**Background**

We supply machine builders, who fit small robots into their own assembly and pick-and-place cells. They ask for a four-axis SCARA robot arm: two links that swing in a horizontal plane, and a tool shaft that lifts and turns. It stands on the machine's bed. We expect to take 1,200 a year.

**Goals**

- Reach 550 mm, stroke 200 mm, payload 8 kg including the gripper.
- Each axis alone: shoulder ±130° at 450°/s, elbow ±150° at 785°/s, lift 2,300 mm/s, tool ±360° at 2,500°/s.
- Repeatability ±0.015 mm at the tool.
- The tool end comes down to 50 mm or less above the bed.
- The load stays up when power is cut, and the arm knows its position after a month without power.
- After an overrun at full speed and load, only wear parts need changing, with the arm in place.

**Constraints**

- Mass at most 35 kg. Height at most 750 mm with the shaft raised. The standing base, without mating plugs, reaches at most 250 mm behind the shoulder axis.
- Bed: four Ø12 holes on 225 × 160 mm, the front pair 80 mm ahead of the shoulder axis; two Ø6 pins 176 mm apart, 124 mm behind it.
- Tool seat: Ø25 h7, 36 mm long, bore 18 mm.
- To the forearm: 19 signal lines, Ethernet, two 4 mm and two 6 mm air tubes.
- Our existing 200 V controller stands in its own cabinet.
- Clean, dry factory air; IP20.
- The maker machines and assembles small robots. Shaping tools should simply open and shut, without slides, and assembly is by hand with ordinary keys.

**Design reasoning**

**What the numbers ask for**

Two links of 275 mm give the 550 mm reach. The hard case for the shoulder is the stretched arm with 8 kg at its end. With my estimates of the link masses (6.5 kg, 8 kg and a 1 kg shaft), the inertia about the shoulder is about 4.4 kg m², and 0.94 kg m² about the elbow. At 450°/s and 785°/s that is 137 J and 88 J, which the end stops must swallow one day.

**Where the elbow motor goes**

The usual place is at the elbow. Under its reducer, an 88 mm motor would hang down to about 115 mm above the bed, among the customer's fixtures. On top, it would take the room of the lift and tool motors. So I stand it still on the shoulder axis, in a head carried by a column behind the shoulder. The base becomes a C, and the column leaves the shoulder its ±130° and a few degrees more for an overrun. But the forearm swings at the height of the head. By my estimate it can run into the head when the elbow is bent past about 120° and the shoulder turns the same way, so the controller must bar those poses.

A belt inside the first arm takes the motion to the elbow. With the reducer at the shoulder, the belt would carry 73 N m / 31.8 mm = 2.3 kN and put all its stretch into the tool. With the reducer at the elbow it carries about 60 N, and its errors are divided by 50. Both pulleys have 40 teeth and stand on fixed axes, so an idler on the belt's back sets the tension. The shoulder's motion also turns this input, and the controller must cancel that.

**Shoulder and elbow drives**

Repeatability rules out gears with backlash, so both joints have strain-wave sets of 50:1, each on a bolted crossed-roller bearing.

- Shoulder: 2.4 N m × 50 × 0.75 = 90 N m continuous and 270 N m peak, against 99 and 281 for the reducer. The motor turns at 75 × 50 = 3,750 rpm. At 80:1 it would need 6,000 rpm, which is all it has.
- Elbow: the reducer sets the limit, 33 N m rated and 73 N m peak. The 400 W motor turns at 130.8 × 50 = 6,540 rpm, and 75 more if the shoulder runs too, of its 6,700.

There is a price. At 270 N m the stretched arm accelerates at 270 / 4.4 = 61 rad/s². The payload and shaft alone then load the elbow with 9 × 0.55 × 61 × 0.275 = 83 N m, over its 73. I accept the small reducer, and the controller must limit the shoulder's acceleration by load and elbow angle.

The housings and hubs are turned steel. The hubs' pilots are ground, because they centre the flexible cup on its bearing.

**Two nuts on one shaft**

A separate spindle beside a splined shaft would need a second guide and a bracket that travels with it. I take one hollow Ø25 shaft with both kinds of ball track. One nut lifts it, the other turns it, and its lower end is the tool seat.

With a 40 mm lead, 2,300 mm/s is 3,450 rpm at the nut and, through 18 to 34 teeth, 6,520 rpm at the 200 W motor. The thrust is 0.64 × 34/18 × 2π / 0.040 × 0.85 = 161 N, against 88 N of weight.

The tool axis needs 12.25:1. In one belt stage from a 16-tooth pinion, the large pulley would have 196 teeth and be 312 mm across. Two stages of 16 to 56 fit the forearm and give 7 N m. The load could screw itself down through either nut, so both motors have brakes.

All tracks run out at both ends, so that the shaft can be run into its nuts. The tool seat is therefore crossed by grooves, and grippers must clamp all round it.

**Castings and covers**

Base, head, first arm and forearm frame are A356-T6, gravity die cast. Base and arm are closed hollow shapes, so each has a sand core, and pressure die casting couldn't hold one. Milling 1,200 of them from solid would turn most of the metal into chips. Walls are 7 mm in the base, 5 in the arm and 4 in the forearm.

The forearm has to be open on top to take its drives, and an open tub twists. A 5 mm aluminium plate carries both motors and is screwed to the walls by twelve M4, which closes the tub into a box. I estimate 2.2 µm/N sideways at the lowered tool. With 9 kg that is √(455,000 / 9) / 2π = 36 Hz, so the controller has to allow for settling.

The covers are PC-ABS, 2.5 mm thick, and the cable duct is glass-filled nylon. All have draft and open-and-shut moulds. Large pulleys are turned from aluminium, with milled grooves, and anodised. Plates and guards are laser-cut. Motors, reducers, bearings, belts, small pulleys and the screw-spline are bought.

**Stopping a runaway arm**

A quarter of a degree past the range of shoulder and elbow, a lug under the link meets a lug on the reducer's housing through an acetal bumper. Acetal flows at about 90 MPa, so the bumper takes the energy and is then thrown away.

The shoulder's Ø17 × 28 bumper is crushed by 6 mm at 26 kN. That leaves 23 kN on a bearing that bears 29.5, tilting moments and the tenth that the motor's rotor adds aside. Both must be added before release, and may call for a larger bearing. The elbow's Ø15 × 16 bumper is crushed by 4.7 mm at 23 kN. There the lugs see about 510 MPa, so both are tempered 42CrMo4. The elbow's bearing takes 18 kN of the 22.3 it bears, before rotor and tilt. The lowered tool hangs 248 mm below it, so here too the tilting moment must be worked out, and probably asks for a larger bearing.

The motor's rotor adds a fifth to the shoulder's energy. Its bumper then gives about 7 mm, or 5.5°, which takes the arm to 135.8°. By my estimate, plain front edges on the column would stop it at about 135.5°. So both edges are scooped out, about 10 mm deep, and the arm passes them by 2 mm even at 138°. The wall follows the scoops and keeps its 7 mm. The column carries only the head with the elbow's motor, and what it yields reaches the elbow divided by 50.

The shoulder's bumpers are changed through a hatch in the deck, the elbow's through a plugged port in the arm's cup.

**Twelve lines across two joints**

A loose hose from base to forearm would sweep the customer's space. I use a rigid duct, pivoted on both axes and lying over the first arm, so that it swings with it. One of its bearings floats by ±1.25 mm, and the duct can't fight the arm.

The harness is gripped only in the base and over the elbow. The 0.9 m between shares 280° of twist, which is 310° a metre, and the lines are specified for 360.

**Building and servicing it**

Each reducer is closed on the bench. The shoulder drive is lowered into the base, and the first arm, with its elbow drive, is bolted on. The head comes down with its motor and hooks the belt on the way. The elbow pulley is then slid into the belt from below. The forearm frame follows, then its countershaft, motor plate, upper nut and shaft, with the belts laid on along the way. Covers, harness and duct come next, and the rear plate, bottom plate and battery hatch close the base. Tension slots and their screws are reached with ordinary keys.

**Check against the brief**

- Reach, stroke, payload: met, at 550 mm, 200 mm with 3 mm spare at each end, and 8 kg with the shoulder's acceleration limited as above.
- Ranges: met, each axis alone; shoulder and elbow bumpers touch at ±130.25° and ±150.25°, and the tool's turn is limited by the controller alone. Together, shoulder and elbow can't use their full ranges the same way, because the head is in the forearm's path.
- Speeds: met by motor speed, each axis alone. Lift and tool can't both run at full speed, since turning the tool also turns the lift nut. With a load of 0.1 kg m², the tool needs more than a turn to reach top speed. Whether the lift reaches its speed with 8 kg inside 200 mm, and whether the elbow's reducer bears 6,540 rpm in grease, where sets of its size usually end at about 6,500, are to be tested.
- Repeatability: to be tested.
- Lowest tool position: met, 20 mm above the bed against 50.
- Load held: met; 1.3 N m × 34/18 × 2π / 0.040 = 386 N against 88.
- Position memory: met; 5.2 Ah at 0.2 mA lasts about three years, and a month is asked.
- Overrun: missed on paper at shoulder and elbow. The first arm clears the column, but when the whole arm is stretched, the blow stops it at 26 kN × 72.5 mm / 4.4 = 430 rad/s², and payload and shaft then put 9 × 0.55 × 430 × 0.275 = 585 N m on the elbow's reducer, unless this is driven back. Before release, the elbow needs a slip clutch that lets go before its reducer is harmed. The robot's height, mass and lowest tool position must then be worked out again, and after a slip the elbow's zero must be set again. The clutch must also let go at the elbow's own stop, where the rotor's fifth puts about 0.2 × 23 kN × 58 mm = 267 N m on a reducer with a peak of 73. An arm whose forearm lets go also stops harder, so it must be checked that the shoulder's reducer bears the jolt of its own motor's rotor, at least 0.2 × 26 kN × 72.5 mm = 377 N m against a peak of 281, or it needs a clutch too. In an overrun, a folded forearm can also strike the head before the shoulder's bumper takes the blow, so a bumper is needed there too before release. The model still has the present bearings at both joints, and it has neither the slip clutch nor the head's bumper yet. The lift's urethane end pads are 4 mm thick, so 9 × 2.3² / 2 = 24 J puts at least 24 / 0.004 = 6,000 N on the lower collar, which one M4 screw clamps. Its grip must be worked out, and may call for thicker pads or a firm shoulder. Shoulder, elbow and lift are then to be tested.
- Mass: met, 31.5 of 35 kg.
- Height: met, 658 of 750 mm at the upper stop.
- Behind the axis: met, 225 of 250 mm over the socket's cap.
- Bed holes, tool seat, lines: met; Ø12 on 225 × 160 mm and Ø6 176 mm apart, Ø25 h7 × 36 mm with an 18 mm bore, 19 cores, Ethernet and four air tubes. The motors take 200 V, but whether your controller can run them, with the limits and corrections asked of it above, isn't shown; I need its data.
- IP20: to be tested; where the shaft comes out on top, the gap round the lift nut's neck is 2.5 mm.
- Tooling and hand assembly: met. The shaping tools open and shut, with loose sand cores in two of the castings.

design.py (build123d, millimetres) builds the pieces and their assembly, and ends with product, the parts list, where each made piece names the folder of its shop programs. Its other words: bodies: what moves as one, the first standing still; joins: how the copies of a body hold; joints: a tree, each at 0 in the pose drawn; stops: copies that meet at the end of a range; loops: pins that close a linkage; couples: gears, screws, belts and cables; cables: drawn only; order: each copy with the way it comes from, and how far; show: about six seconds of the product at work; stands: false if it is held, hung or bolted down; mounted: what a wall, door or bench holds; yearly: how many are made in a year; spec: the ratings, loads, sizes and flows of such a product; drives: what moves each axis; tools: tool points with their payload; unit: two parts of one bought reducer or screw. Part 1 of 5:

FILE: design.py
"""Four-axis SCARA robot, 550 mm reach, 200 mm stroke, 8 kg payload.

Base, arm and forearm are each drawn about their own axis, the base's tail reaching toward +x and both links toward -x, with z the height above the mounting face.
"""
import collections
import functools
import math

from build123d import *


# ---- Axes and pose
ARM, FOREARM, STROKE = 275, 275, 200
J1_POSE, J2_POSE = -45, 58
J1_RANGE, J2_RANGE, T_RANGE = 130, 150, 360

# ---- Base: outer shape
BASE_ROWS = [(0, 100, 203, 50), (60, 98.5, 203, 49), (120, 95, 203, 48), (180, 90, 202, 46), (240, 81, 197, 43), (300, 70, 187, 39)]  # z, drum radius, tail x, tail half width
TAIL_BULGE, TAIL_CORNER = 1.5, 7
DECK_Z, COLUMN_TOP = 168, 300
THROAT = [(-130, DECK_Z, 0, -5), (138, DECK_Z, 58, -5), (123, 320, 58, 0)]  # deck and front of the column; x, z, and their shift at y = 105
FOOT_FRONT, FOOT_REAR, FOOT_HALF, FOOT_T, FOOT_CORNER, FOOT_SEAT = -97, 162, 97, 18, 15, 15
FOOT_BOLT, FOOT_SPOT, FOOT_DOWEL = 12, 19, 6
FOOT_SINK = (20, 18.6)  # the countersink that breaks each spot face's rim, and the height of the foot there
FOOT_HOLES = [(x, y) for x in (-80, 145) for y in (-80, 80)]
FOOT_DOWELS = [(124, -88), (124, 88)]
THROAT_BEVEL = 3  # round the deck and up both front edges of the column
COLUMN_SCOOP = (138, 16, 236, 51)  # in both those edges, for the arm's overrun: the arm's angle along which it lies, its axis's distance from the arm's middle, height and radius
RELIEF_TOP, RELIEF_BLEND, FOOT_BLEND = 70, 4, 3
TAIL_NOTCH = ((177, 66), (215, 51), 20, 6)  # under each flank of the tail, for a lever: from, to, width, height
COLUMN_SEAM = (171, 1, 0.6)  # z, width, depth

# ---- Head cover: outer shape
HEAD_ROWS = [(COLUMN_TOP, 70, 187, 39), (317, 67, 184, 32), (334, 61, 181, 21), (351, 51, 178, 13), (368, 37, 175, 10)]
HEAD_CROWN = [(-90, 367, 0, -35), (0, 365, 0, -35), (50, 362, 0, -34), (100, 354, 0, -33), (184, 333, 0, -38), (200, 328, 0, -39)]
HEAD_SEAT = 370  # underside of the duct over the shoulder

# ---- First arm: outer shape
ARM_LOW, ARM_TOP, BEAM_TOP = 170, 298, 285
ARM_ROWS = [  # z, x of the elbow end's centre, its radius, half the waist, radius of the shoulder cup
    (170, -238, 16, 14, 90), (186, -253, 35, 33, 87.5), (202, -264, 52, 50, 85), (218, -272, 63, 61, 82.5), (234, -275, 68, 64, 80),
    (250, -275, 71, 61, 77.5), (266, -275, 73, 54, 75), (282, -275, 74, 43, 72.5), (298, -275, 75, 30, 70)]
ARM_BLENDS = (85, 145)  # how far from each cup's centre the waist runs straight
SADDLE = [(-200, 315, -42, 0), (-199, BEAM_TOP, -42, -24), (-72, BEAM_TOP, 45, -24), (-70, 315, 45, 0)]
ARCH = [(-380, 195, 0, 21), (-94, 187, 35, 21), (-88, 150, 35, 0)]
ARM_LUG = (-120, 179, 16)  # tip x, underside, width

# ---- Forearm: outer shape
FRAME_LOW, SEAM_Z, KEEL_Z, BOSS_LOW = 300, 390, 325, 272
FRAME_ROWS = [  # z, nose radius, half the waist, elbow radius, length of the elbow's blend
    (300, 12, 10, 75.5, 110), (315, 33, 31, 76.2, 120), (330, 53, 50, 77, 140), (345, 63, 59, 77.8, 170), (360, 65.5, 61.5, 78.5, 185), (375, 67, 63, 79.2, 185), (390, 68, 64.5, 80, 185)]
KEEL = [(-360, KEEL_Z, 0, 16), (-160, KEEL_Z, 0, 16), (-82, 321, 42, 16), (-72, 280, 42, 0)]
BOSS_D = (82, 88)  # nose boss: at its foot and at the frame
BOSS_CHAMFER = (2, 4)  # at its foot: across, high
FRAME_LUG = (-112, 309, 20, 9)  # tip x, underside there, width, degrees by which the underside falls toward the elbow
COVER_ROWS = [(390, 68, 64.5, 80, 185), (399, 60, 57, 78.5, 185), (408, 48, 46, 75, 185), (417, 38, 36, 69.5, 185), (426, 30, 28, 61, 185), (435, 23, 21, 49, 185)]
COVER_CROWN = [(-360, 419, 0, -52), (-275, 422, 0, -50), (-160, 428, 0, -44), (-60, 431, 0, -28), (0, 432, 0, -16), (100, 432, 0, -14)]
ELBOW_SEAT = 443  # underside of the duct over the elbow
PANEL_X, PANEL_SIZE, PANEL_Z, PANEL_T = -111, (96, 54), 432, 6
RING_D, RING_TOP, RING_BORE, RING_CHAMFER = 88, 449, 56, 5

# ---- Duct: outer shape
DUCT_ROWS = [(365, 38.5, 23.5, 39.5), (495, 41, 26, 42)]  # z, radius over the elbow, half the waist, radius over the shoulder
DUCT_BLEND = 130
DUCT_CROWN = [(-325, 459, 0, -27), (-316, 468, 0, -27), (-300, 480, 0, -26), (-275, 487, 0, -24), (-250, 488, 0, -30), (-210, 488, 0, -46), (-170, 488, 0, -59),
              (-135, 484, 0, -61), (-100, 474, 0, -57), (-52, 450, 0, -45), (0, 419, 0, -22), (50, 389, 0, -13)]
DUCT_SEAM = [(-330, 464), (-280, 464), (-230, 464), (-180, 464), (-135, 461), (-98, 450), (-50, 423), (0, 398), (25, 392), (55, 392)]
DUCT_ARCH = [(-238, 425, -25, 0), (-236, 443, -25, 1), (-226, 452, -24, 4), (-200, 453, -15, 6), (-165, 453, 0, 6), (-135, 449, 0, 6), (-100, 438, 5, 6), (-62, 417, 16, 4), (-46, 396, 24, 2),
             (-41, 375, 25, 0), (-40, 355, 25, 0)]

# ---- Fits, threads and walls
FIT, CLOSE_FIT, WIDE_FIT = 0.03, 0.02, 0.12  # comes off every pilot, off those that centre the wave generators' shafts (H7/g6), and off the dowelled housings
GROUND_FIT = 0.01  # comes off both pilots of each hub, which are ground in one set-up and centre the flexspline on its bearing
TIGHT = 0.03  # comes off the bore of every pressed pin
EDGE = 0.5  # lead-in on turned edges
PITCH = {3: 0.5, 4: 0.7, 5: 0.8, 6: 1, 8: 1.25, 10: 1, 12: 0.75, 16: 1.5}  # M10 and above are the fine threads of panel fittings
CLEAR = {3: 3.4, 4: 4.5, 5: 5.5, 6: 6.6, 8: 9}
KEYS = {3: (8, 1.8, 1.4), 4: (16, 2.5, 1.8), 5: (16, 3, 2.3)}  # DIN 6885 A by width: length, depth in the shaft, depth in the hub
BASE_WALL, ARM_WALL, FRAME_WALL, SHELL = 7, 5, 4, 2.5
DRAFT = 1.5
CORNER = 1.3  # the mouldings' inside corners have a radius of half the wall


def circle_of(diameter, count, start=0):
    return [(diameter / 2 * math.cos(a), diameter / 2 * math.sin(a)) for a in (math.radians(start + 360 * k / count) for k in range(count))]


def both_sides(*points):
    return [(x, side * y) for x, y in points for side in ((-1, 1) if y else (1,))]


def polar(radius, angle):
    return circle_of(2 * radius, 1, angle)[0]


# ---- Bought drive units: reducers and bearings to their data sheets; motors with the usual flanges, built short and with shafts to order
Servo = collections.namedtuple("Servo", "side length brake pilot circle screw shaft shaft_length shoulder key key_z end_screw plug_y")
J1_MOTOR = Servo(80, 90, 0, 70, 90, 5, 14, 26.5, 6.8, 5, 16.5, 5, 12)
J2_MOTOR = Servo(60, 88, 0, 50, 70, 4, 14, 30, 8.5, 5, 19, 4, 9)
HAND_MOTOR = Servo(60, 88, 22, 50, 70, 4, 11, 31, 6, 4, 15, 0, 9)
ENCODER, MOTOR_FLANGE, PLUG = (48, 16), 10, (10, 12, 14)  # the encoder's cap; a plug stands out, is wide, is high
Wave = collections.namedtuple("Wave", "od width circle screw length pitch_d boss bore boss_circle boss_screw proud hub shaft key")
WAVE_1 = Wave(110, 14, 100, 5, 44, 81.28, 52, 26, 40, 8, 6.2, 31.4, 14, 5)  # cup set, size 32
WAVE_2 = Wave(70, 7.5, 62, 3, 33.5, 50.8, 32, 16, 24, 5, 4.7, 20.9, 9, 3)  # cup set, size 20
RATIO = 50
Roller = collections.namedtuple("Roller", "bore od width pitch_d inner_circle outer_circle screw head sink")
ROLLER_1 = Roller(55, 120, 15, 85, 65, 105, 5, 9.5, 5.4)
ROLLER_2 = Roller(35, 95, 15, 66, 45, 83, 4, 8, 4.4)
ROLLER_TURN = 7.5  # sets the bearing's screws off from the circular spline's
BALL, COUNTER_BALL, THIN = (12, 24, 6), (12, 32, 10), (40, 52, 7)  # bearings 6901, 6201 and 6808
BALL_SEAT, BALL_BORE, COUNTER_BORE = BALL[0] + 0.01, BALL[1] - 0.01, COUNTER_BALL[1] - 0.01  # k5 and M7
BONDED, BONDED_T = {3: (3.6, 7.5), 5: (5.7, 10)}, 1  # seals under the screws that pass into the grease
HUB_DOWEL, HUB_DOWEL_TURN = (5, 14), 22.5  # clocks each link on its hub
HOUSING_DOWEL = (8, 22)  # under each housing, they take the blow of its end stop
LINK_WASHER, LINK_SPOT = {4: (9, 0.8), 5: (10, 1)}, {4: 9.5, 5: 11}  # the captive washers of the screws that hold the links or bear on slots, and their seats in the links

# ---- Shoulder drive
J1_MOTOR_Z, J1_SPLINE_LOW, J1_SPLINE_TOP, J1_BEARING_Z, LEDGE_Z = 96, 109, 123, 148, 136
J1_CUP_Z = J1_SPLINE_LOW - WAVE_1.proud + WAVE_1.length
J1_CIRCLE, J1_BODY, J1_PLUG, J1_PILOT = 138, 126, 116, 40
J1_RIM, J1_FLANGE_TOP, J1_LUG_BORE = 162, J1_BEARING_Z + 3, 128
J1_CUP_ROOM, J1_RELIEF = 84, 2  # the room round the flexspline, and how far it runs on into the motor flange
J1_HOUSING = ([(J1_BODY - WIDE_FIT, 103, LEDGE_Z), (J1_RIM, LEDGE_Z, ARM_LOW - 1)],
              [(J1_PLUG, 103, J1_SPLINE_LOW + 0.5), (WAVE_1.od, J1_SPLINE_LOW + 0.5, J1_SPLINE_TOP), (J1_CUP_ROOM, J1_SPLINE_TOP, J1_BEARING_Z - 1), (92, J1_BEARING_Z - 1, J1_BEARING_Z),
               (ROLLER_1.od, J1_BEARING_Z, J1_FLANGE_TOP), (J1_LUG_BORE, J1_FLANGE_TOP, ARM_LOW - 1)])  # of the rim above each housing's flange only the stop lug is left
J1_HUB = ([(WAVE_1.bore - GROUND_FIT, J1_CUP_Z - 4, J1_CUP_Z), (ROLLER_1.bore - GROUND_FIT, J1_CUP_Z, J1_BEARING_Z + ROLLER_1.width), (78, J1_BEARING_Z + ROLLER_1.width, ARM_LOW),
           (J1_PILOT - FIT, ARM_LOW, ARM_LOW + 4)], [])
J1_FLANGE = ([(J1_PLUG - CLOSE_FIT, J1_MOTOR_Z, J1_SPLINE_LOW)], [(J1_MOTOR.pilot, J1_MOTOR_Z, J1_SPLINE_LOW - J1_RELIEF), (J1_CUP_ROOM, J1_SPLINE_LOW - J1_RELIEF, J1_SPLINE_LOW)])
CORD, GROOVE_W, GROOVE_DEEP, GROOVE_BELOW = 1.5, 2, 1.2, 4.2  # O-ring grooves, measured from the plug's top
FACE_RING, FACE_GROOVE, J1_MOTOR_TAP = 75, (74.5, 78.5, 1.15), 7.5  # O-ring round the motor's pilot; its groove: from, to, depth
J1_SCREWS, FLANGE_SINK = circle_of(J1_CIRCLE, 10, 18), 5.5  # both housings' screws are sunk, so that the stop lugs pass over them
J1_DOWELS, J1_DOWEL_Z = [polar(72, a) for a in (-72, 72, 180)], LEDGE_Z - 12
CLAMP_T = 3

# ---- Elbow drive
ELBOW_DECK = (241, 251)
J2_SPLINE_LOW, J2_SPLINE_TOP, J2_BEARING_Z, FRAME_SEAT = 231, 238.5, 261, 282
J2_CUP_Z = J2_SPLINE_LOW - WAVE_2.proud + WAVE_2.length
J2_CIRCLE, J2_BODY, J2_PLUG, J2_PILOT = 110, 96, 78, 28
J2_RIM, J2_FLANGE_TOP, J2_LUG_BORE = 132, J2_BEARING_Z + 3, 97
J2_FOOT, J2_FOOT_TOP, DECK_FACE = 124, 258, 129  # the housing stands on a foot that lies well within the deck's milled face; its rim is clear of the raw casting beyond
J2_HOUSING = ([(86, 225, 243), (J2_BODY - WIDE_FIT, 243, ELBOW_DECK[1]), (J2_FOOT, ELBOW_DECK[1], J2_FOOT_TOP), (J2_RIM, J2_FOOT_TOP, FRAME_SEAT - 1)],
              [(J2_PLUG, 225, J2_SPLINE_LOW + 0.5), (WAVE_2.od, J2_SPLINE_LOW + 0.5, J2_SPLINE_TOP), (54, J2_SPLINE_TOP, J2_BEARING_Z - 1), (73, J2_BEARING_Z - 1, J2_BEARING_Z),
               (ROLLER_2.od, J2_BEARING_Z, J2_FLANGE_TOP), (J2_LUG_BORE, J2_FLANGE_TOP, FRAME_SEAT - 1)])
J2_HUB = ([(WAVE_2.bore - GROUND_FIT, J2_CUP_Z - 3, J2_CUP_Z), (ROLLER_2.bore - GROUND_FIT, J2_CUP_Z, J2_BEARING_Z + ROLLER_2.width), (58, J2_BEARING_Z + ROLLER_2.width, FRAME_SEAT),
           (J2_PILOT - FIT, FRAME_SEAT, FRAME_SEAT + 4)], [])
INPUT_BEARINGS_Z, SEAL_Z, SEAL, CARRIER_LOW, CARRIER_FLANGE = 207.5, 220.5, (15, 24, 5), 204.5, 222
INPUT_SHOULDER = INPUT_BEARINGS_Z + 2 * BALL[2]
CARRIER = ([(32, CARRIER_LOW, CARRIER_FLANGE), (J2_PLUG - CLOSE_FIT, CARRIER_FLANGE, J2_SPLINE_LOW)],
           [(BALL_BORE, CARRIER_LOW, INPUT_SHOULDER), (20, INPUT_SHOULDER, SEAL_Z), (SEAL[1], SEAL_Z, SEAL_Z + SEAL[2]), (52, SEAL_Z + SEAL[2], J2_SPLINE_LOW)])
CARRIER_GROOVE = (25.2, 1.3)  # DIN 472 groove for a 24 bore
HUB_BORE, ELBOW_PULLEY_LOW = 10, 197.5
INPUT_SHAFT = ([(HUB_BORE - 0.01, ELBOW_PULLEY_LOW + 0.3, INPUT_BEARINGS_Z + 0.3), (BALL_SEAT, INPUT_BEARINGS_Z + 0.3, INPUT_SHOULDER), (SEAL[0], INPUT_SHOULDER, J2_SPLINE_LOW - WAVE_2.proud),
                (WAVE_2.shaft - 0.01, J2_SPLINE_LOW - WAVE_2.proud, J2_SPLINE_TOP - 0.3)], [])
INPUT_KEYS_Z = (202.8, 232.2)
SEAL_LEAD_IN = (0.5, 1.4)  # across and high: 20 degrees, at the top of the seal's track
J2_SCREWS, J2_DOWELS = circle_of(J2_CIRCLE, 6, 30), both_sides(*(polar(J2_CIRCLE / 2, a) for a in (60, 120)))

# ---- End stops. Just past the controller's range, a lug under the link meets a lug of the reducer's housing through an acetal bumper, which flows at 90 MPa and is then renewed.
# Each link's lug points along the link, so that the link's own inertia takes part of the blow off the bearing. An overrun at top speed with 8 kg gives:
#   shoulder: 137 J, crushed by 6 mm at 26 kN; 23 kN on the bearing, 130 MPa in the arm's cast lug (it bears 185), 190 MPa in the housing's (340)
#   elbow: 88 J, crushed by 4.7 mm at 23 kN; 18 kN on the bearing, 510 MPa in both lugs, which are of tempered 42CrMo4 (650)
# The motors' rotors add a fifth to these energies, and about a tenth to the forces.
# The shoulder's bumpers are seen and changed through the hatch in the deck, and the elbow's through the port in the arm's cup.
# A cell's smaller space is set in the controller, and at the shoulder also by curved steel spacers, which go in through the hatch between lug and bumper
Stop = collections.namedtuple("Stop", "contact share inner outer low radius z bumper length")  # angle at which they meet, and the housing's share of the rest; the lugs' radii, the underside of the link's; the bumpers' radius, height and sizes
STOP_MARGIN = 0.25
J1_STOP = Stop(J1_RANGE + STOP_MARGIN, 0.45, J1_LUG_BORE / 2, J1_RIM / 2, J1_FLANGE_TOP + 1, 72.5, 160.5, 17, 28)
J2_STOP = Stop(J2_RANGE + STOP_MARGIN, 0.5, J2_LUG_BORE / 2, J2_RIM / 2, J2_FLANGE_TOP + 1, 58, 273, 15, 16)
ON_HOUSING, ON_LINK = 0, 180  # which way the lugs point
LUG_ROOT, BUMPER_HOLE = 1, (5, 5)  # radius at the root of the steel lugs; the holes for the bumpers' pegs
DOG_BACK, DOG_HALF, DOG_SEAT, DOG_CORNER = -37.5, 35, 292, 4  # the elbow's moving lug is on a steel dog, let into the forearm's foot
DOG_STEP = DOG_BACK + 0.5  # the x of the step in that foot
DOG_DOWELS, DOG_DOWEL, DOG_SCREWS, DOG_SPOT = both_sides((-52, 15)), (10, 22), both_sides((-46, 28)), (11, 303)
PORT, PORT_RECESS, PORT_WALL, PORT_CAP = 30, 35, (68, 71), (34, 1.5)  # in the +y side of the elbow cup: its wall from y to y, and its plug's head

# ---- Belts: round teeth at 5 mm pitch; teeth of both pulleys and of the belt, width, height of its middle
Belt = collections.namedtuple("Belt", "first second teeth width z")
BELT_PITCH, BELT_BACK, BELT_LAND = 5, 1.17, 0.57
BELT_TOOTH = [(0.6, 1.9), (1.2, 1.4), (1.5, 0.6), (1.6, 0.15), (1.95, 0)]  # half a tooth: along the belt, depth below the land
PULLEY_GROOVE = (2.2, 1.6, 6, 0.45)  # HTD 5M: depth, radius of the bottom, flare of each flank in degrees, radius of the tips
J2_BELT = Belt(40, 40, 151, 9, 214.5)
Z_BELT = Belt(18, 34, 136, 9, 406)
T_BELT_1 = Belt(16, 56, 92, 9, 393)
T_BELT_2 = Belt(16, 56, 95, 15, 349)
PULLEY_FLANGE, PULLEY_HUB = 1.5, 6.5  # flange thickness, hub length
END_WASHER, PINION_WASHER = (14, 2), (4.5, 18, 3)
IDLER_D, IDLER_X, IDLER_CORE, IDLER_SPACER = 30, -213, 13, 10  # both elbow pulleys stand on axes, so an idler on the belt's back sets the tension


def pitch_radius(teeth):
    return teeth * BELT_PITCH / (2 * math.pi)


def tip_diameter(teeth):
    return round(2 * (pitch_radius(teeth) - BELT_LAND), 2)


def legs(belt, setting):
    """A belt's way, clockwise from its first pulley: the wheel that it leaves, heading and length of the run, the next wheel, and the angle turned there.
    A wheel is x, y and pitch radius, negative where the belt's back bears. The setting is the centre distance, or the place of the elbow's idler."""
    wheels = [(0, 0, pitch_radius(belt.first)), (ARM if belt is J2_BELT else setting, 0, pitch_radius(belt.second))]
    wheels += [(-IDLER_X, -setting, -IDLER_D / 2 - BELT_BACK)] * (belt is J2_BELT)
    pairs, runs = list(zip(wheels, wheels[1:] + wheels[:1])), []
    for (x, y, r), (u, v, s) in pairs:
        far = math.hypot(u - x, v - y)
        runs.append((math.atan2(v - y, u - x) - math.asin((r - s) / far), math.sqrt(far ** 2 - (r - s) ** 2)))
    return [(a, heading, run, b, (heading - after) % math.copysign(2 * math.pi, b[2])) for (a, b), (heading, run), (after, _) in zip(pairs, runs, runs[1:] + runs[:1])]


@functools.cache
def tight(belt):
    """The setting at which a belt just fits."""
    slack, taut = (45, 10) if belt is J2_BELT else (80, 400)
    for _ in range(40):
        middle = (slack + taut) / 2
        short = sum(run + wheel[2] * wrap for _, _, run, wheel, wrap in legs(belt, middle)) < belt.teeth * BELT_PITCH
        slack, taut = (middle, taut) if short else (slack, middle)
    return middle


def face_of(belt):
    return belt.z - belt.width / 2 - 1, belt.z + belt.width / 2 + 1


def flange_diameter(teeth):
    return 2 * round(tip_diameter(teeth) / 2 + 2.6)


def rim_of(belt):
    """The steps of a large pulley: the flange that carries its belt, and the teeth."""
    low, high = face_of(belt)
    return [(flange_diameter(belt.second), low - PULLEY_FLANGE, low), (tip_diameter(belt.second), low, high)]


def underside_of(belt):
    return rim_of(belt)[0][1]


ELBOW_PULLEY = ([(44, ELBOW_PULLEY_LOW, 203), (56, 203, underside_of(J2_BELT)), *rim_of(J2_BELT)],
                [(HUB_BORE, ELBOW_PULLEY_LOW, INPUT_BEARINGS_Z), (35, INPUT_BEARINGS_Z, face_of(J2_BELT)[1])])
INNER_RING_SEAT, ELBOW_PULLEY_FLOOR = 15.5, CARRIER_LOW - 1  # a hub of this size bears on a 6901's inner ring alone
IDLER_Y = tight(J2_BELT)
IDLER_PLATE, IDLER_PLATE_Y = (20, 68, 6), 1.5
IDLER_PAD, IDLER_PAD_Y, IDLER_PAD_SIZE = 238, -2, (18, 54, 5)  # the plate's seat is milled with the reducer's deck, so that idler and pulley are parallel
IDLER_SCREWS = [(IDLER_X, -6), (IDLER_X, -22)]
ADJUST, IDLER_ADJUST = 3, 6  # travel of the tension slots; the idler's takes up 2.8 of belt

# ---- Base: inside
RECESS_D, LEDGE_T, COLUMN_CAP, FLOOR_T, REAR_FRAME_X = 166, 14, 20, 15, 191
BOTTOM_OPENING, BOTTOM_RECESS, BOTTOM_Z, BOTTOM_T = (80, 170, 36), (93, 183, 46), 5, 2
BOTTOM_SCREWS = both_sides((-86.5, 0), (0, 86.5), (70, 79), (177, 25))
CABLE_WAY = (151, 28, 44, 8)  # through the column's top and the head: x, length, width, corner
HEAD_BOLTS, HEAD_DOWELS, DOWEL = both_sides((141, 35), (174, 16)), both_sides((155, 33)), (5, 16)
REAR_X, REAR_T, REAR_PLATE, REAR_WINDOW, REAR_Z = 201, 3, (78, 160, 7), (56, 150, 6), 88
REAR_SCREWS = [(y, z) for y in (-33.5, 33.5) for z in (20, REAR_Z, 156)]
MAIN_SOCKET, USER_SOCKET, SOCKET_FLANGE = (50, 38, 40, 12, 16), (33, 22, 26, 11, 11), 3  # flange, body, screw square, height, depth
REAR_MAIN, REAR_USER, REAR_LAN, REAR_AIR = (0, 56), (11, 146), (-16, 108), {6: [(2, 92), (20, 92)], 4: [(2, 121), (20, 121)]}
TRAY, TRAY_Z, TRAY_LIP, TRAY_BEND = (103, 50, 3), 17, 33, 3
TRAY_SCREWS = [(y, 27.5) for y in (-12, 12)]
BOARD, BOARD_X, BOARD_HOLES, STANDOFF = (60, 48, 1.6), 150, [(x, y) for x in (-25.5, 25.5) for y in (-19.5, 19.5)], 10
BOARD_PLUGS = {"J1": (13, 0), "J2": (-16, 11), "J3": (-16, 3), "J4": (-16, -5), "J5": (-16, -13), "BT1": (2, -17)}
EARTHS, EARTH_STUD, CLINCH = both_sides((188, 6)), 8, {3: 4.2, 4: 7.1}  # holes for self-clinching standoffs
GRIP, CLIP_AT, CLIP_POST = 18, (108, 5), 50  # bore of the harness's clip and bush, whose twelve lines pack into 18.7; the clip's post on the tray
CLIP_REACH, SERVICE_LOOP = 18, 34  # from a clip's screw to the harness; radius of the harness's free loop behind the clip

# ---- Hatch in the deck, between the arm's cup and the column; the encoders' battery hangs on its web
HATCH_T, HATCH_BEND, HATCH_SEAT, HATCH_PLAY = 3, 3, 163.5, 0.7
HATCH_FRONT, HATCH_BACK, HATCH_HALF, HATCH_LOW = 91, 119, 49, 104  # radius of its front edge; x, half width and foot of its web
HATCH_EAR, HATCH_SCREWS, HATCH_PAD = (76, 62), both_sides((98, 56)), (14, 30, 154)  # the ears' front and side; the pads under their screws: length, width, underside
BATTERY, BATTERY_AT, BATTERY_LUGS = (54, 31, 16), (21, 131), 20  # on the web, x is the base's -y and y the height
BATTERY_SCREWS = [(BATTERY_AT[0] + side * BATTERY_LUGS, BATTERY_AT[1]) for side in (-1, 1)]
BATTERY_BOARD, BATTERY_BOARD_AT, BATTERY_BOARD_HOLES, BATTERY_STANDOFF = (30, 44, 1.6), (-27, 132), both_sides((0, 17.5)), 8
BATTERY_PLUGS = {"BT1": (6, 8), "BT2": (-6, 8), "J1": (0, -9)}
BATTERY_POSTS = [(BATTERY_BOARD_AT[0] + x, BATTERY_BOARD_AT[1] + y) for x, y in BATTERY_BOARD_HOLES]

# ---- Head
HEAD_PLATE, HEAD_TOP = (66, 183, 33), 310
HEAD_CUP, HEAD_CUP_LOW, J2_MOTOR_Z = (47, 42), 230, 238
HEAD_COVER_SCREWS = both_sides((-45, 38), (40, 57), (168, 32))
EYE, EYE_AT, EYE_POST = 22, (66, CLIP_REACH), 15  # bore and post of a smooth eye, which holds the harness clear of the motor and lets it turn
WELL, WELL_LIP = 3.4, 0.4  # radius of the wells for cover screws, and of their lips in the head cover's steep flanks

# ---- First arm: inside
ARM_FLOOR, ARM_SCREW_SEAT, ARM_RIM, SHOULDER_MOUTH, ELBOW_MOUTH = 180, 179, 290, 120, 136
BELT_SEAM = [(-360, 226.5), (-210, 199.5), (-195, 180)]
BELT_COVER_SCREWS = [(-326, 0, 222), (-236, -44, 206), (-236, 44, 206)]
SEAM_GAP = 0.5
SPRUE_PAD = (-213, 0, 189.5)  # under the belt cover
STOP_HOLES, STOP_SEAT = both_sides((-186, 24)), 280  # for M8 lifting eyes, plugged in service; a third leg of the sling round the column keeps the robot level
STOP_SPOT, STOP_THREAD = 22, 14  # seat and thread for an eye bolt to DIN 580, whose collar is 20 and whose shank is 13 long

# ---- Forearm: inside
DIP_R, DIP_FLOOR, DIP_SCREW_SEAT, DIP_BENCH = 64, 291, 286, -30  # ahead of the bench's x, the floor runs on over the stop dog
NUT_RING, NUT_FLANGE, NUT_CIRCLE = 56, (76, 8), 66
NUT_SCREWS = circle_of(NUT_CIRCLE, 4, 45)
SPLINE_SEAT_TOP, SPLINE_RING_LENGTH, SPLINE_NUT, SPLINE_CIRCLE = 302, 44, (44, face_of(T_BELT_2)[0]), 35
NUT_PLATE, NUT_PLATE_Z = (61.5, 55, 8), 382  # radius, half width, thickness
NUT_POSTS = [polar(56, a) for a in (-135, -64, 64, 135)]
NUT_DOWELS, DOWEL_SLOT = circle_of(112, 2), 0.5  # they hold the screw nut in line with the spline nut; the first stands in a slot, which takes up the scatter of their distance
OVERTRAVEL = 3  # of the shaft, beyond each end of its stroke
SCREW_RING_LENGTH, SCREW_NUT, SCREW_CIRCLE, TOP_FLANGE_T = 30, (46, 32), 38, 1
RING_SCREWS = [polar(49, a) for a in (-90, 90, 180)]
RING_SKIRT, RING_GUARD = 430, 37  # the skirt and its floor keep fingers from the belt
RING_NOTCH, RING_EAR = (-45, 53, 413), (9, 2)  # for the lift belt: from and to which angle, and its top; an ear's width and corners
SHUT_OFF = 4  # degrees by which a mould's halves lean where they shut on each other
MOTOR_Y, MOTOR_PLATE_Z, MOTOR_PLATE_T = 32, 380, 5
# The motor plate runs on to the nut plate, and is screwed to both walls all along: it closes the tub into a box, which gives 2.2 um/N sideways at the lowered tool
MOTOR_POSTS = both_sides((-44, 53), (56, 35))
WALL_POSTS = both_sides(*((x, 52) for x in (-82, -135, -170, -205)))
MOTOR_PLATE = [(-211, 58), (-90, 58), (-40, 66), (35, 65), (40, 46), (62, 42), (64, 28), (36, 28)]  # half its outline
KEY_HOLE, POST_NOTCH = 9, 13  # in that plate: over the countershaft housing's screws, and round the posts of the cover
T_MOTOR_TURN = 7  # it puts all four of that motor's screws clear of its belt, so that they are tightened with the belt taut
MOTOR_EARTH, MOTOR_EARTH_TURN = (44, 36), -50
COUNTER_X = -FOREARM + tight(T_BELT_2)
Z_MOTOR_X = -FOREARM + math.sqrt(tight(Z_BELT) ** 2 - MOTOR_Y ** 2)
T_MOTOR_X = COUNTER_X + math.sqrt(tight(T_BELT_1) ** 2 - MOTOR_Y ** 2)
COUNTER_Z, COUNTER_TOP, COUNTER_FLANGE_T, COUNTER_NECK = 360, 388, 6, 42
COUNTER_POSTS = both_sides((-14, 27), (14, 27))
COUNTER_GAP = (COUNTER_Z + COUNTER_BALL[2], COUNTER_TOP - COUNTER_BALL[2])  # between the bearings
COUNTER_HOUSING = ([(76, COUNTER_Z, COUNTER_Z + COUNTER_FLANGE_T), (COUNTER_NECK, COUNTER_Z + COUNTER_FLANGE_T, COUNTER_TOP)],
                   [(COUNTER_BORE, COUNTER_Z, COUNTER_GAP[0]), (27.5, *COUNTER_GAP), (COUNTER_BORE, COUNTER_GAP[1], COUNTER_TOP)])
COUNTER_D, COUNTER_SEAT, COUNTER_SHIM, COUNTER_WEB = COUNTER_BALL[0], 18, 1, (393.5, 397)  # a seat of this size bears on a 6201's inner ring alone
COUNTER_SCREWS = circle_of(21, 4, 45)  # they clamp the pulley's web on the shaft's flange
COUNTERSHAFT = ([(COUNTER_D - 0.01, underside_of(T_BELT_2) + 0.3, COUNTER_Z + 0.3), (BALL_SEAT, COUNTER_Z + 0.3, COUNTER_TOP), (COUNTER_SEAT, COUNTER_TOP, COUNTER_TOP + 0.8),
                 (30, COUNTER_TOP + 0.8, COUNTER_WEB[0]), (COUNTER_D - FIT, *COUNTER_WEB)], [])
COUNTER_SPACER = ([(COUNTER_SEAT, *COUNTER_GAP)], [(COUNTER_D + 0.1, *COUNTER_GAP)])
COUNTER_PULLEY = (rim_of(T_BELT_1), [(76, underside_of(T_BELT_1), COUNTER_WEB[0]), (COUNTER_D, *COUNTER_WEB), (76, COUNTER_WEB[1], face_of(T_BELT_1)[1])])
COUNTER_WINDOWS = (circle_of(56, 6), 16)  # they lighten the pulley and let a key reach the screws below
SPLINE_WEB_TOP = 346
SPLINE_PULLEY = ([(52, SPLINE_NUT[1] - 3, underside_of(T_BELT_2)), *rim_of(T_BELT_2)],
                 [(SPLINE_NUT[0], SPLINE_NUT[1] - 3, SPLINE_NUT[1]), (27, SPLINE_NUT[1], SPLINE_WEB_TOP), (76, SPLINE_WEB_TOP, face_of(T_BELT_2)[1])])
SCREW_PULLEY = (rim_of(Z_BELT), [(SCREW_NUT[1], underside_of(Z_BELT), face_of(Z_BELT)[1])])
COVER_SCREWS = both_sides((-FOREARM, 61), (-110, 60), (45, 57))
COVER_SLOTS = (0.6, 0.6, 0, 0, 0.6, 0.6)  # the holes at both ends are slots, for the scatter of the cover's shrinkage
COVER_SPRUE = (-35, 0, ELBOW_SEAT - 1)  # a pad in the collar's sunken top, under the duct
WIRING_HOLES = both_sides((-180, 25), (-210, 25))  # M3, 6 deep
GUARD_Z, GUARD_T, GUARD_END, GUARD_SKIRT = 415, 1.5, 25.5, 390  # the harness lies on this sheet, which follows the cover and shuts off belts and pulleys
GUARD = [(-228, 27), (-200, 31), (-160, 32), (-120, 36), (-80, 43.5), (-20, 60)]  # half its outline
GUARD_PILLARS, GUARD_NOSE_PILLAR = both_sides((-45, 27), (-4, 0)), (54, 13)  # on the motor plate, and on the nut plate

# ---- User panel
PANEL_USER, PANEL_LAN, PANEL_BUTTON, PANEL_AIR = (-138, 0), (-108, 0), (-83, -3), {6: both_sides((-109, 19)), 4: both_sides((-96, 14))}
PANEL_TAPS = both_sides((-133, 21))  # M4, for the user's cable clamps
PANEL_SCREWS = both_sides((-153, 21), (-69, 20))  # from below
AIR_THREAD, LAN_THREAD, BUTTON_THREAD = 10, 16, 12
USER_TURN, LAN_TURN, AIR_TURN = 20, -20, {4: 0, 6: 16}  # plugs and elbows are turned so that their lines pass each other

# ---- Shaft: the tool seat is 25 h7 with an 18 bore
SHAFT_D, SHAFT_BORE, TIP_Z, SHAFT_LENGTH, LEAD, STARTS = 25, 18, 220, 435, 40, 2
SEAT_LENGTH, FLAT = 36, (13, 10, 1)  # the flat: from the tip, length, depth
COLLAR_D, COLLAR_T, COLLAR_SLIT, COLLAR_SCREW_X, COLLAR_SCREW_SEAT, PAD = 46, 12, 1.6, 17.5, 6, (40, 4)
COLLAR_SINK, SHAFT_GROOVE, SHAFT_RING_D = (30.5, 2.5), (23.9, 1.3), 28.9  # a ring in the upper collar's recess keeps the shaft from dropping out
COLLAR = ([(COLLAR_D, 0, COLLAR_T)], [(SHAFT_D, 0, COLLAR_T - COLLAR_SINK[1]), (COLLAR_SINK[0], COLLAR_T - COLLAR_SINK[1], COLLAR_T)])
COLLARS_Z = (TIP_Z + SEAT_LENGTH + COLLAR_T, TIP_Z + SHAFT_LENGTH - 1 - COLLAR_T)  # of the faces that carry the pads
SHAFT_GROOVE_Z = COLLARS_Z[1] + COLLAR_T - COLLAR_SINK[1]
SPLINE_NUT_LOW, SCREW_NUT_TOP = COLLARS_Z[0] + PAD[1] + OVERTRAVEL, COLLARS_Z[1] - PAD[1] - STROKE - OVERTRAVEL

# ---- Duct: inside. A pivot's z is measured from the duct's underside
PIVOT_SEAT, PIVOT_CIRCLE, PIVOT_NECK, THIN_Z, PIVOT_TOP = -5.5, 56, 43, 3.5, 14
THIN_TOP = THIN_Z + THIN[2]
PIVOT_BORE = 33
GUIDE = (25, PIVOT_BORE + 0.2)  # a smooth liner pressed into the pivot over the shoulder, in which the harness turns freely
BUSH, BUSH_Z = (GRIP, PIVOT_BORE + 0.8, 10), -2  # squeezed in its pivot, it grips the harness where this enters the forearm
PIVOT = ([(66, PIVOT_SEAT - 4, PIVOT_SEAT), (PIVOT_NECK, PIVOT_SEAT, THIN_Z), (THIN[0], THIN_Z, PIVOT_TOP)], [(PIVOT_BORE - 2, PIVOT_SEAT - 4, BUSH_Z), (PIVOT_BORE, BUSH_Z, PIVOT_TOP)])
PIVOT_GROOVE, DUCT_GROOVE, DUCT_BORE, DUCT_HUB = (38.5, 1.3), (55, 1.3), THIN[1] - 0.08, 60
DUCT_SLOT = (2.5, THIN[1] + 0.1)  # travel and width: the bearing over the elbow floats along the duct, and takes up the covers' scatter and the nylon's swelling
PIVOT_SCREWS = circle_of(PIVOT_CIRCLE, 4, 45)
LID_SCREWS = [(-307, 0, 467.5, 447), (-137, -18, 465, 453.5), (-137, 18, 465, 453.5), (32, 0, 395, 374)]  # x, y, the head's seat, floor of the insert's hole
INSERT_BELOW = 5.5
LID_GATE, GATE_RELIEF = (40, 391), (4, 7, 0.9)  # x and z of the seam's end; length, width and depth of the relief in the duct's rim that takes the gate's vestige


# ======== Outer shapes

UP = (Align.CENTER, Align.CENTER, Align.MIN)
DOWN = (Align.CENTER, Align.CENTER, Align.MAX)


def between(rows, z):
    """The row at height z, on curves that pass through the given rows and never overshoot them."""
    k = min(max(sum(row[0] <= z for row in rows) - 1, 0), len(rows) - 2)
    rates = [[(v - u) / (b[0] - a[0]) for u, v in zip(a, b)] for a, b in zip(rows, rows[1:])]
    slopes = [rates[0], *([2 * p * q / (p + q) if p * q > 0 else 0 for p, q in zip(a, b)] for a, b in zip(rates, rates[1:])), rates[-1]]
    h = rows[k + 1][0] - rows[k][0]
    t = (z - rows[k][0]) / h
    if not 0 <= t <= 1:
        return [v + rate * (z - rows[k + (t > 1)][0]) for v, rate in zip(rows[k + (t > 1)], rates[k])]
    return [(1 + 2 * t) * (1 - t) ** 2 * a + t * (1 - t) ** 2 * h * p + t * t * (3 - 2 * t) * b + t * t * (t - 1) * h * q for a, b, p, q in zip(rows[k], rows[k + 1], slopes[k], slopes[k + 1])]


def inside(rows, z, column, wall):
    """One size of the row at z, less a wall that is measured square to the surface."""
    return min(between(rows, z + wall * math.sin(a))[column] - wall * math.cos(a) for a in (math.radians(k) for k in range(-80, 81, 2)))


def levels(low, high, count):
    return [low + (high - low) * k / (count - 1) for k in range(count)]


def drop_plan(z, radius, tail, half, corner=TAIL_CORNER):
    """Plan of base and head: a half circle in front, two long arcs, and a blunt tail."""
    with BuildSketch(Plane.XY.offset(z)) as plan:
        with BuildLine():
            ThreePointArc((0, radius), (-radius, 0), (0, -radius))
            TangentArc((0, -radius), (tail, -half), tangent=(1, 0))
            ThreePointArc((tail, -half), (tail + TAIL_BULGE, 0), (tail, half))
            TangentArc((0, radius), (tail, half), tangent=(1, 0))
        make_face()
        fillet(plan.vertices().group_by(Axis.X)[-1], corner)
    return plan.sketch


def bone_plan(z, far_x, far_r, waist, near_r, far_blend, near_blend):
    """Plan of a link: round ends at far_x and at 0, blended into a straight waist."""
    ends = []
    for x, r, reach in ((far_x, far_r, far_blend), (0, near_r, -near_blend)):
        blend = (reach ** 2 + waist ** 2 - r ** 2) / (2 * (r - waist))
        share = r / (r + blend)
        ends.append(((x + reach * share, (waist + blend) * share), (x + reach, waist), (x - math.copysign(r, reach), 0)))
    with BuildSketch(Plane.XY.offset(z)) as plan:
        with BuildLine():
            for (tx, ty), (wx, wy), tip in ends:
                ThreePointArc((tx, ty), tip, (tx, -ty))
                for side in (1, -1):
                    TangentArc((wx, side * wy), (tx, side * ty), tangent=(math.copysign(1, tx - wx), 0))
            for side in (1, -1):
                Line((ends[0][1][0], side * waist), (ends[1][1][0], side * waist))
        make_face()
    return plan.sketch


def crowned(rows, half, far, radius=0, wall=0, fuller=1):
    """All that lies between a crowned surface and the height far. A row is x, z on the middle plane and their shift at y = +-half.
    The line is a spline, or straight with round corners; wall moves it into the piece."""
    lines = [[Vector(x + dx * edge, z + dz * edge * fuller) for x, z, dx, dz in rows] for edge in (1, 0, 1)]
    middle, way = lines[1], math.copysign(1, lines[1][1].Y - far)
    normals = [Vector(-way * (b - a).Y, way * (b - a).X).normalized() for a, b in zip(middle, middle[1:])]
    shifts = [(a + b) * (wall / (1 + a.dot(b))) for a, b in zip(normals[:1] + normals, normals + normals[-1:])]
    along = [sum((b - a).length for a, b in zip(middle[:k], middle[1:k + 1])) for k in range(len(middle))]
    with BuildPart() as tool:
        for y, line in zip((-half, 0, half), lines):
            line = [p + shift for p, shift in zip(line, shifts)]
            with BuildSketch(Plane.XZ.offset(y)):
                with BuildLine():
                    if radius:
                        FilletPolyline(*line, radius=radius + wall)
                    else:
                        add(Edge.make_spline(line, parameters=along))
                    Polyline(line[-1], (line[-1].X, far), (line[0].X, far), line[0])
                make_face()
        loft()
    return tool.part


def collar(seat, root, wall=0):
    """The flared collar of a cover on which the duct stands; with wall, the room inside it."""
    top, neck = seat - 1, 40 - wall
    with BuildPart() as flare:
        with BuildSketch(Plane.XZ) as section:
            with BuildLine():
                ThreePointArc((root[0] - wall / 2, root[1] - wall), (neck + 5.5 + wall / 4, top - 10 - wall * 0.7), (neck, top - wall * 1.8))
                Polyline((neck, top - wall * 1.8), (0, top - wall * 1.8), (0, root[1] - wall - 5), (root[0] - wall / 2 + 0.3, root[1] - wall - 5), (root[0] - wall / 2, root[1] - wall))
            make_face()
            if wall:
                fillet(section.vertices().sort_by_distance((neck, top))[0], CORNER)
        revolve(axis=Axis.Z)
    return flare.part


@functools.cache
def base_body(wall=0):
    """Drum and column; with wall, the room inside them."""
    with BuildPart() as body:
        loft([drop_plan(z, *(inside(BASE_ROWS, z, k, wall) for k in (1, 2, 3))) for z in levels(-wall, COLUMN_TOP + wall, 7)])
        add(crowned(THROAT, 105, 340, 20, wall), mode=Mode.SUBTRACT)
        if not wall:
            chamfer(body.edges(Select.NEW).filter_by_position(Axis.Z, 0, COLUMN_TOP - 1), THROAT_BEVEL)
        angle, off, high, radius = COLUMN_SCOOP
        for side in (1, -1):
            with Locations(Rot(0, 0, side * (180 - angle)) * Pos(160, -side * off, high) * Rot(0, 90, 0)):
                Cylinder(radius + wall, 140, mode=Mode.SUBTRACT)
    return body.part


@functools.cache
def base_skin():
    """The base with its foot, and the reliefs for the wrench over the four bolts."""
    with BuildPart() as skin:
        add(base_body())
        for side in (1, -1):
            add(bolt_reliefs(side), mode=Mode.SUBTRACT)
            fillet(skin.edges(Select.NEW).filter_by_position(Axis.Z, 1, DECK_Z), RELIEF_BLEND)
        with BuildPart() as foot:
            with BuildSketch() as plan:
                Polygon((FOOT_FRONT - 2, 0), (FOOT_REAR + 2, 0), (FOOT_REAR - 0.5, FOOT_HALF), (FOOT_FRONT + 0.5, FOOT_HALF), align=None)
                fillet(plan.vertices().group_by(Axis.Y)[-1], FOOT_CORNER)
            extrude(amount=FOOT_T + 6)
            with BuildSketch(Plane.YZ):  # its top falls away from the parting
                Polygon((0, FOOT_T + 3), (FOOT_HALF + 3, FOOT_T), (FOOT_HALF + 3, 40), (0, 40), align=None)
            extrude(amount=200, both=True, mode=Mode.SUBTRACT)
            fillet([edge for edge in foot.faces().sort_by(Axis.Z)[-1].edges() if edge.center().Y > 1], FOOT_BLEND)
            mirror(about=Plane.XZ)
        z, wide, deep = COLUMN_SEAM
        with BuildPart(mode=Mode.SUBTRACT):  # seam in both flanks of the column, level with the deck
            with Locations((REAR_X - TAIL_CORNER, 0, z)):
                Box(96, 200, wide, align=(Align.MAX, Align.CENTER, Align.CENTER))
            extrude(drop_plan(z, *(size - deep for size in between(BASE_ROWS, z)[1:]), corner=TAIL_CORNER - deep), amount=wide, both=True, mode=Mode.SUBTRACT)
    return skin.part


def bolt_reliefs(side, wall=0):
    """Scoops in one flank of the base, over its front and rear bolt."""
    with BuildPart() as scoops:
        with Locations((FOOT_HOLES[0][0], side * FOOT_HOLES[1][1], RELIEF_TOP - 8)):
            Cylinder(18 + wall, RELIEF_TOP - FOOT_SEAT, align=DOWN)
            Sphere(18 + wall, arc_size1=0, align=UP)
        for depth, grow in ((-wall, wall), (30, 4 + wall)):
            with BuildSketch(Plane((130, side * (71 + depth), 40), x_dir=(1, -side * 0.29, 0), z_dir=(0.29, side, 0))):
                RectangleRounded(74 + 2 * grow, RELIEF_TOP - 10 + 2 * grow, 8 + grow)
        loft()
    return scoops.part


@functools.cache
def head_skin(wall=0):
    """The head cover; with wall, the room inside it."""
    with BuildPart() as skin:
        loft([drop_plan(z, *(inside(HEAD_ROWS, z, k, wall) for k in (1, 2, 3)), corner=TAIL_CORNER - wall) for z in levels(COLUMN_TOP - wall, HEAD_ROWS[-1][0], 8)])
        add(crowned(HEAD_CROWN, 75, 400, wall=wall), mode=Mode.SUBTRACT)
        if wall:
            fillet(skin.edges(Select.NEW).filter_by_position(Axis.Z, COLUMN_TOP, HEAD_ROWS[-1][0]), CORNER)
        add(collar(HEAD_SEAT, (48, 352), wall))
        if not wall:
            fillet(skin.edges(Select.NEW), CORNER)
    return skin.part


@functools.cache
def arm_skin(wall=0):
    """The first arm; with wall, the room inside it."""
    with BuildPart() as skin:
        rows = [(z, between(ARM_ROWS, z)[1], *(inside(ARM_ROWS, z, k, wall) for k in (2, 3, 4))) for z in levels(ARM_LOW + wall, ARM_TOP + wall, 13)]
        loft([bone_plan(*row, *ARM_BLENDS) for row in rows])
        add(crowned(SADDLE, 80, 330, 13, wall), mode=Mode.SUBTRACT)
        add(crowned(ARCH, 80, 130, 16, wall), mode=Mode.SUBTRACT)
    return skin.part


def forearm_loft(rows, low, high, count, wall):
    plans = [bone_plan(z, -FOREARM, *(inside(rows, z, k, wall) for k in (1, 2, 3)), 80, between(rows, z)[4]) for z in levels(low, high, count)]
    with BuildPart() as body:
        loft(plans)
    return body.part


@functools.cache
def frame_skin(wall=0):
    """The forearm's tub; with wall, the room inside it."""
    with BuildPart() as skin:
        add(forearm_loft(FRAME_ROWS, FRAME_LOW + wall / 2, SEAM_Z + wall, 11, wall))
        if wall:
            split(bisect_by=Plane.XY.offset(FRAME_LOW + wall))
        add(crowned(KEEL, 80, 260, 24, wall), mode=Mode.SUBTRACT)
    return skin.part


@functools.cache
def cover_skin(wall=0):
    """The forearm cover with the panel's platform and the duct's collar; with wall, the room inside it."""
    with BuildPart() as skin:
        add(forearm_loft(COVER_ROWS, SEAM_Z - wall, COVER_ROWS[-1][0], 8, wall))
        add(crowned(COVER_CROWN, 85, 470, wall=wall), mode=Mode.SUBTRACT)
        with BuildSketch(Plane.XY.offset(PANEL_Z - wall)):
            with Locations((PANEL_X, 0)):
                RectangleRounded(PANEL_SIZE[0] + 3 - 2 * wall, PANEL_SIZE[1] + 3 - 2 * wall, 8.5 - wall)
        extrude(amount=-16, taper=-5)
        ceiling = skin.edges().filter_by_position(Axis.Z, PANEL_Z - wall - 0.1, PANEL_Z - wall + 0.1).filter_by_position(Axis.X, PANEL_X - PANEL_SIZE[0] / 2, PANEL_X + PANEL_SIZE[0] / 2)
        fillet(ceiling if wall else skin.edges(Select.NEW), CORNER)
        add(collar(ELBOW_SEAT, (56, 423.5), wall))
        if not wall:
            fillet(skin.edges(Select.NEW), 3)
    return skin.part


@functools.cache
def duct_skin(wall=0):
    """Duct and lid as one body; with wall, the room inside them."""
    with BuildPart() as skin:
        loft([bone_plan(z, -ARM, a - wall, w - wall, b - wall, DUCT_BLEND, DUCT_BLEND) for z, a, w, b in DUCT_ROWS])
        add(crowned(DUCT_ARCH, 45, 340, wall=wall), mode=Mode.SUBTRACT)
        for x, seat, length in ((-ARM, ELBOW_SEAT, 200), (0, HEAD_SEAT, 120)):
            with Locations((x, 0, seat + wall)):
                Box(length, 100, 100, align=DOWN, mode=Mode.SUBTRACT)
        if wall:
            fillet([edge for edge in skin.edges() if edge.bounding_box().max.Z < DUCT_ROWS[-1][0] - 1], CORNER)
        add(crowned(DUCT_CROWN, 45, 520, wall=wall, fuller=1 + wall / 28), mode=Mode.SUBTRACT)
    return skin.part

# ======== Features that many pieces share

def stepped(outside, bore):
    """Corners of a turned piece's half section, outside and bore, with a lead-in on every proud edge."""
    low, high = outside[0][1], outside[-1][2]
    lines = []
    for steps, way, beyond in ((outside, 1, 0), (bore, -1, 999)):
        sizes, line = [beyond, *(d for d, _, _ in steps), beyond], []
        for k, (d, z0, z1) in enumerate(steps):
            for z, toward, other in ((z0, 1, sizes[k]), (z1, -1, sizes[k + 2])):
                edge = min(EDGE, (z1 - z0) / 4, way * (d - other) / 4)
                line += [(d / 2 - way * edge, z), (d / 2, z + toward * edge)][::toward] if edge > 0.2 else [(d / 2, z)]
        lines.append(line or [(0, low), (0, high)])
    return lines


def turned(steps):
    outside, bore = stepped(*steps)
    with BuildSketch(Plane.XZ) as section:
        Polygon(*(outside + bore[::-1]), align=None)
    return section.sketch


def band(inner, outer, low, high):
    """Half section of a ring or groove."""
    with BuildSketch(Plane.XZ) as section:
        Polygon((inner / 2, low), (outer / 2, low), (outer / 2, high), (inner / 2, high), align=None)
    return section.sketch


def drilled(size, deep):
    """Tap drill and its full depth for a blind thread."""
    return round(size - PITCH[size], 1), deep + 3 * PITCH[size]


@functools.cache
def tapped(size, deep, upward=False):
    """A blind tapped hole from z = 0, with the tap drill's point."""
    core, reach = drilled(size, deep)
    way = 1 if upward else -1
    with BuildPart() as hole:
        with BuildSketch(Plane.XZ):
            Polygon(*[(r, way * z) for r, z in ((0, 0), (size / 2, 0), (size / 2, deep), (core / 2, deep), (core / 2, reach), (0, reach + 0.3 * core))][::way], align=None)
        revolve(axis=Axis.Z)
    return hole.part


def at(points, z):
    return [(x, y, z) for x, y in points]


def post(x, y, radius, top, low, reach=0, angle=0, draft=DRAFT):
    """A drafted boss from its free end at top to its root at low, drawn out by reach toward a wall."""
    with BuildPart() as boss:
        with BuildSketch(Plane.XY.offset(top)):
            with Locations(Location((x, y), angle) * Pos(reach / 2, 0)):
                SlotCenterToCenter(reach, 2 * radius) if reach else Circle(radius)
        extrude(amount=low - top, taper=-draft)
    return boss.part


def keyway(width, shaft, z):
    """The seat of a parallel key in a shaft, facing +x."""
    length, deep, _ = KEYS[width]
    with BuildPart() as seat:
        with BuildSketch(Plane.YZ.offset(shaft / 2 - deep)):
            with Locations((0, z)):
                SlotOverall(length, width, rotation=90)
        extrude(amount=width)
    return seat.part


def hub_keyway(width, bore):
    with BuildSketch() as way:
        Rectangle(bore / 2 + KEYS[width][2], width, align=(Align.MIN, Align.CENTER))
    return way.sketch


def groove_flank(teeth, off=0):
    """Half a pulley's groove about +x, moved into the groove by off: its bottom, both ends of the flank, and where the rounded tip meets the rim."""
    deep, bottom, flare, tip = PULLEY_GROOVE
    rim, along, across = tip_diameter(teeth) / 2, Vector(polar(1, flare)), Vector(polar(1, flare + 90))
    centre = Vector(rim - deep + bottom, 0)
    beside_flank = centre + across * (bottom + tip)
    tip_centre = beside_flank + along * (math.sqrt((rim - tip) ** 2 - beside_flank.dot(across) ** 2) - beside_flank.dot(along))
    return centre - Vector(bottom - off, 0), centre + across * (bottom - off), tip_centre - across * (tip + off), tip_centre.normalized() * (rim + off)


def grooves(teeth, z):
    """The grooves of a pulley for round teeth; the first faces +x."""
    floor, *flank = groove_flank(teeth)
    with BuildSketch() as groove:
        with BuildLine():
            ThreePointArc(flank[0], floor, (flank[0].X, -flank[0].Y))
            for side in (1, -1):
                low, high, rim = (Vector(p.X, side * p.Y) for p in flank)
                Line(low, high)
                RadiusArc(high, rim, -side * PULLEY_GROOVE[3])
                Polyline(rim, rim * 1.05, (rim.X * 1.1, 0))
        make_face()
    with BuildSketch(Plane.XY.offset(z)) as pattern:
        with PolarLocations(0, teeth):
            add(groove.sketch)
    return pattern.sketch


def sector(inner, outer, half, facing=0, back=0):
    """Part of a ring; its flanks lie back behind the radial planes at half degrees to each side of its direction."""
    with BuildSketch() as plan:
        Circle(outer)
        Circle(inner, mode=Mode.SUBTRACT)
        for side in (1, -1):
            with Locations(Rot(0, 0, facing + side * half) * Pos(0, side * (outer - back))):
                Rectangle(3 * outer, 2 * outer, mode=Mode.SUBTRACT)
    return plan.sketch


def lug_angle(stop, facing):
    """From the middle of a stop lug to the middle of a bumper that it touches."""
    return (180 - stop.contact) * (stop.share if facing == ON_HOUSING else 1 - stop.share)


def lug_plan(stop, facing, beyond=0):
    """Its flanks meet the bumpers squarely; beyond carries them on past its radii."""
    return sector(stop.inner - beyond, stop.outer + beyond, lug_angle(stop, facing), facing, stop.length / 2)


def bumper_places(stop, facing):
    return [Rot(0, 0, facing + side * lug_angle(stop, facing)) * Pos(stop.radius, -side * stop.length / 2, stop.z) * Rot(-side * 90, 0, 0) for side in (1, -1)]


def bumper_holes(stop, facing):
    size, deep = BUMPER_HOLE
    with BuildPart() as hole:
        revolve(half_section((0, 0), (0, -deep - 0.3 * size), (size / 2, -deep), (size / 2, 0)), axis=Axis.Z)
    return [place * hole.part for place in bumper_places(stop, facing)]


def bumper_steps(stop):
    return [(BUMPER_HOLE[0] + 0.09, 1 - BUMPER_HOLE[1], 0), (stop.bumper, 0, stop.length)], []


def well(x, y, seat, top, way=1, slot=0):
    """The well and hole for a cover screw whose head bears at seat; slot draws the hole out along x."""
    with BuildPart() as cut:
        add(post(x, y, WELL, seat, top, draft=1))
        add(post(x - slot / 2, y, CLEAR[3] / 2, seat - way * 6, seat + way, slot, draft=1))
    return cut.part


# ======== Base

@functools.cache
def base_room():
    with BuildPart() as room:
        add(base_body(BASE_WALL))
        for side in (1, -1):
            add(bolt_reliefs(side, BASE_WALL - 1), mode=Mode.SUBTRACT)
        with Locations((0, 0, LEDGE_Z - LEDGE_T)):  # the cup that carries the reducer
            Cylinder(RECESS_D / 2 + BASE_WALL + 1, 60, align=UP, mode=Mode.SUBTRACT)
        with Locations((0, 0, FLOOR_T)):
            Box(500, 300, 40, align=DOWN, mode=Mode.SUBTRACT)
        with Locations((0, 0, COLUMN_TOP - COLUMN_CAP)):
            Box(500, 300, 40, align=UP, mode=Mode.SUBTRACT)
        with Locations((REAR_FRAME_X + 20, 0, REAR_Z)):  # frame round the rear window
            Box(40, 200, REAR_PLATE[1] + 8, mode=Mode.SUBTRACT)
        with Locations(*((x, y + math.copysign(HATCH_PAD[1] / 4, y), HATCH_PAD[2]) for x, y in HATCH_SCREWS)):
            Box(*HATCH_PAD[:2], DECK_Z - HATCH_PAD[2], align=UP, mode=Mode.SUBTRACT)
    return room.part


def base_openings(stock=0, past=1):
    """What the sand core leaves open besides the room; stock stays for machining, past is the length of the prints."""
    with BuildPart() as ways:
        extrude(drop_plan(-past, *BOTTOM_OPENING), amount=past + FLOOR_T + 1)
        with Locations((0, 0, LEDGE_Z - LEDGE_T - 1)):
            Cylinder(J1_BODY / 2 - stock, LEDGE_T + 4, align=UP)
        with Locations((0, 0, LEDGE_Z + stock)):
            Cylinder(RECESS_D / 2, DECK_Z - LEDGE_Z + past, align=UP)
        with BuildSketch(Plane.XY.offset(COLUMN_TOP - COLUMN_CAP - 1)):
            with Locations((CABLE_WAY[0], 0)):
                RectangleRounded(*CABLE_WAY[1:])
        extrude(amount=COLUMN_CAP + 1 + past)
        with BuildSketch(Plane.YZ.offset(REAR_FRAME_X - 1)):
            with Locations((0, REAR_Z)):
                RectangleRounded(*REAR_WINDOW)
        extrude(amount=15 + past)
        for low, front, back, half in ((J1_FLANGE_TOP, 0, HATCH_BACK, HATCH_HALF), (HATCH_SEAT, HATCH_EAR[0], HATCH_BACK - HATCH_BEND - HATCH_T, HATCH_EAR[1])):  # the hatch, and the seats of its ears
            with BuildSketch(Plane.XY.offset(low)):
                with Locations(((front + back) / 2, 0)):
                    RectangleRounded(back - front + 2 * HATCH_PLAY, 2 * (half + HATCH_PLAY), 1.5)
            extrude(amount=DECK_Z - low + past)
    return ways.part


def tail_notches():
    """The middle line of each notch under the tail."""
    return [[(x, side * y) for x, y in TAIL_NOTCH[:2]] for side in (1, -1)]
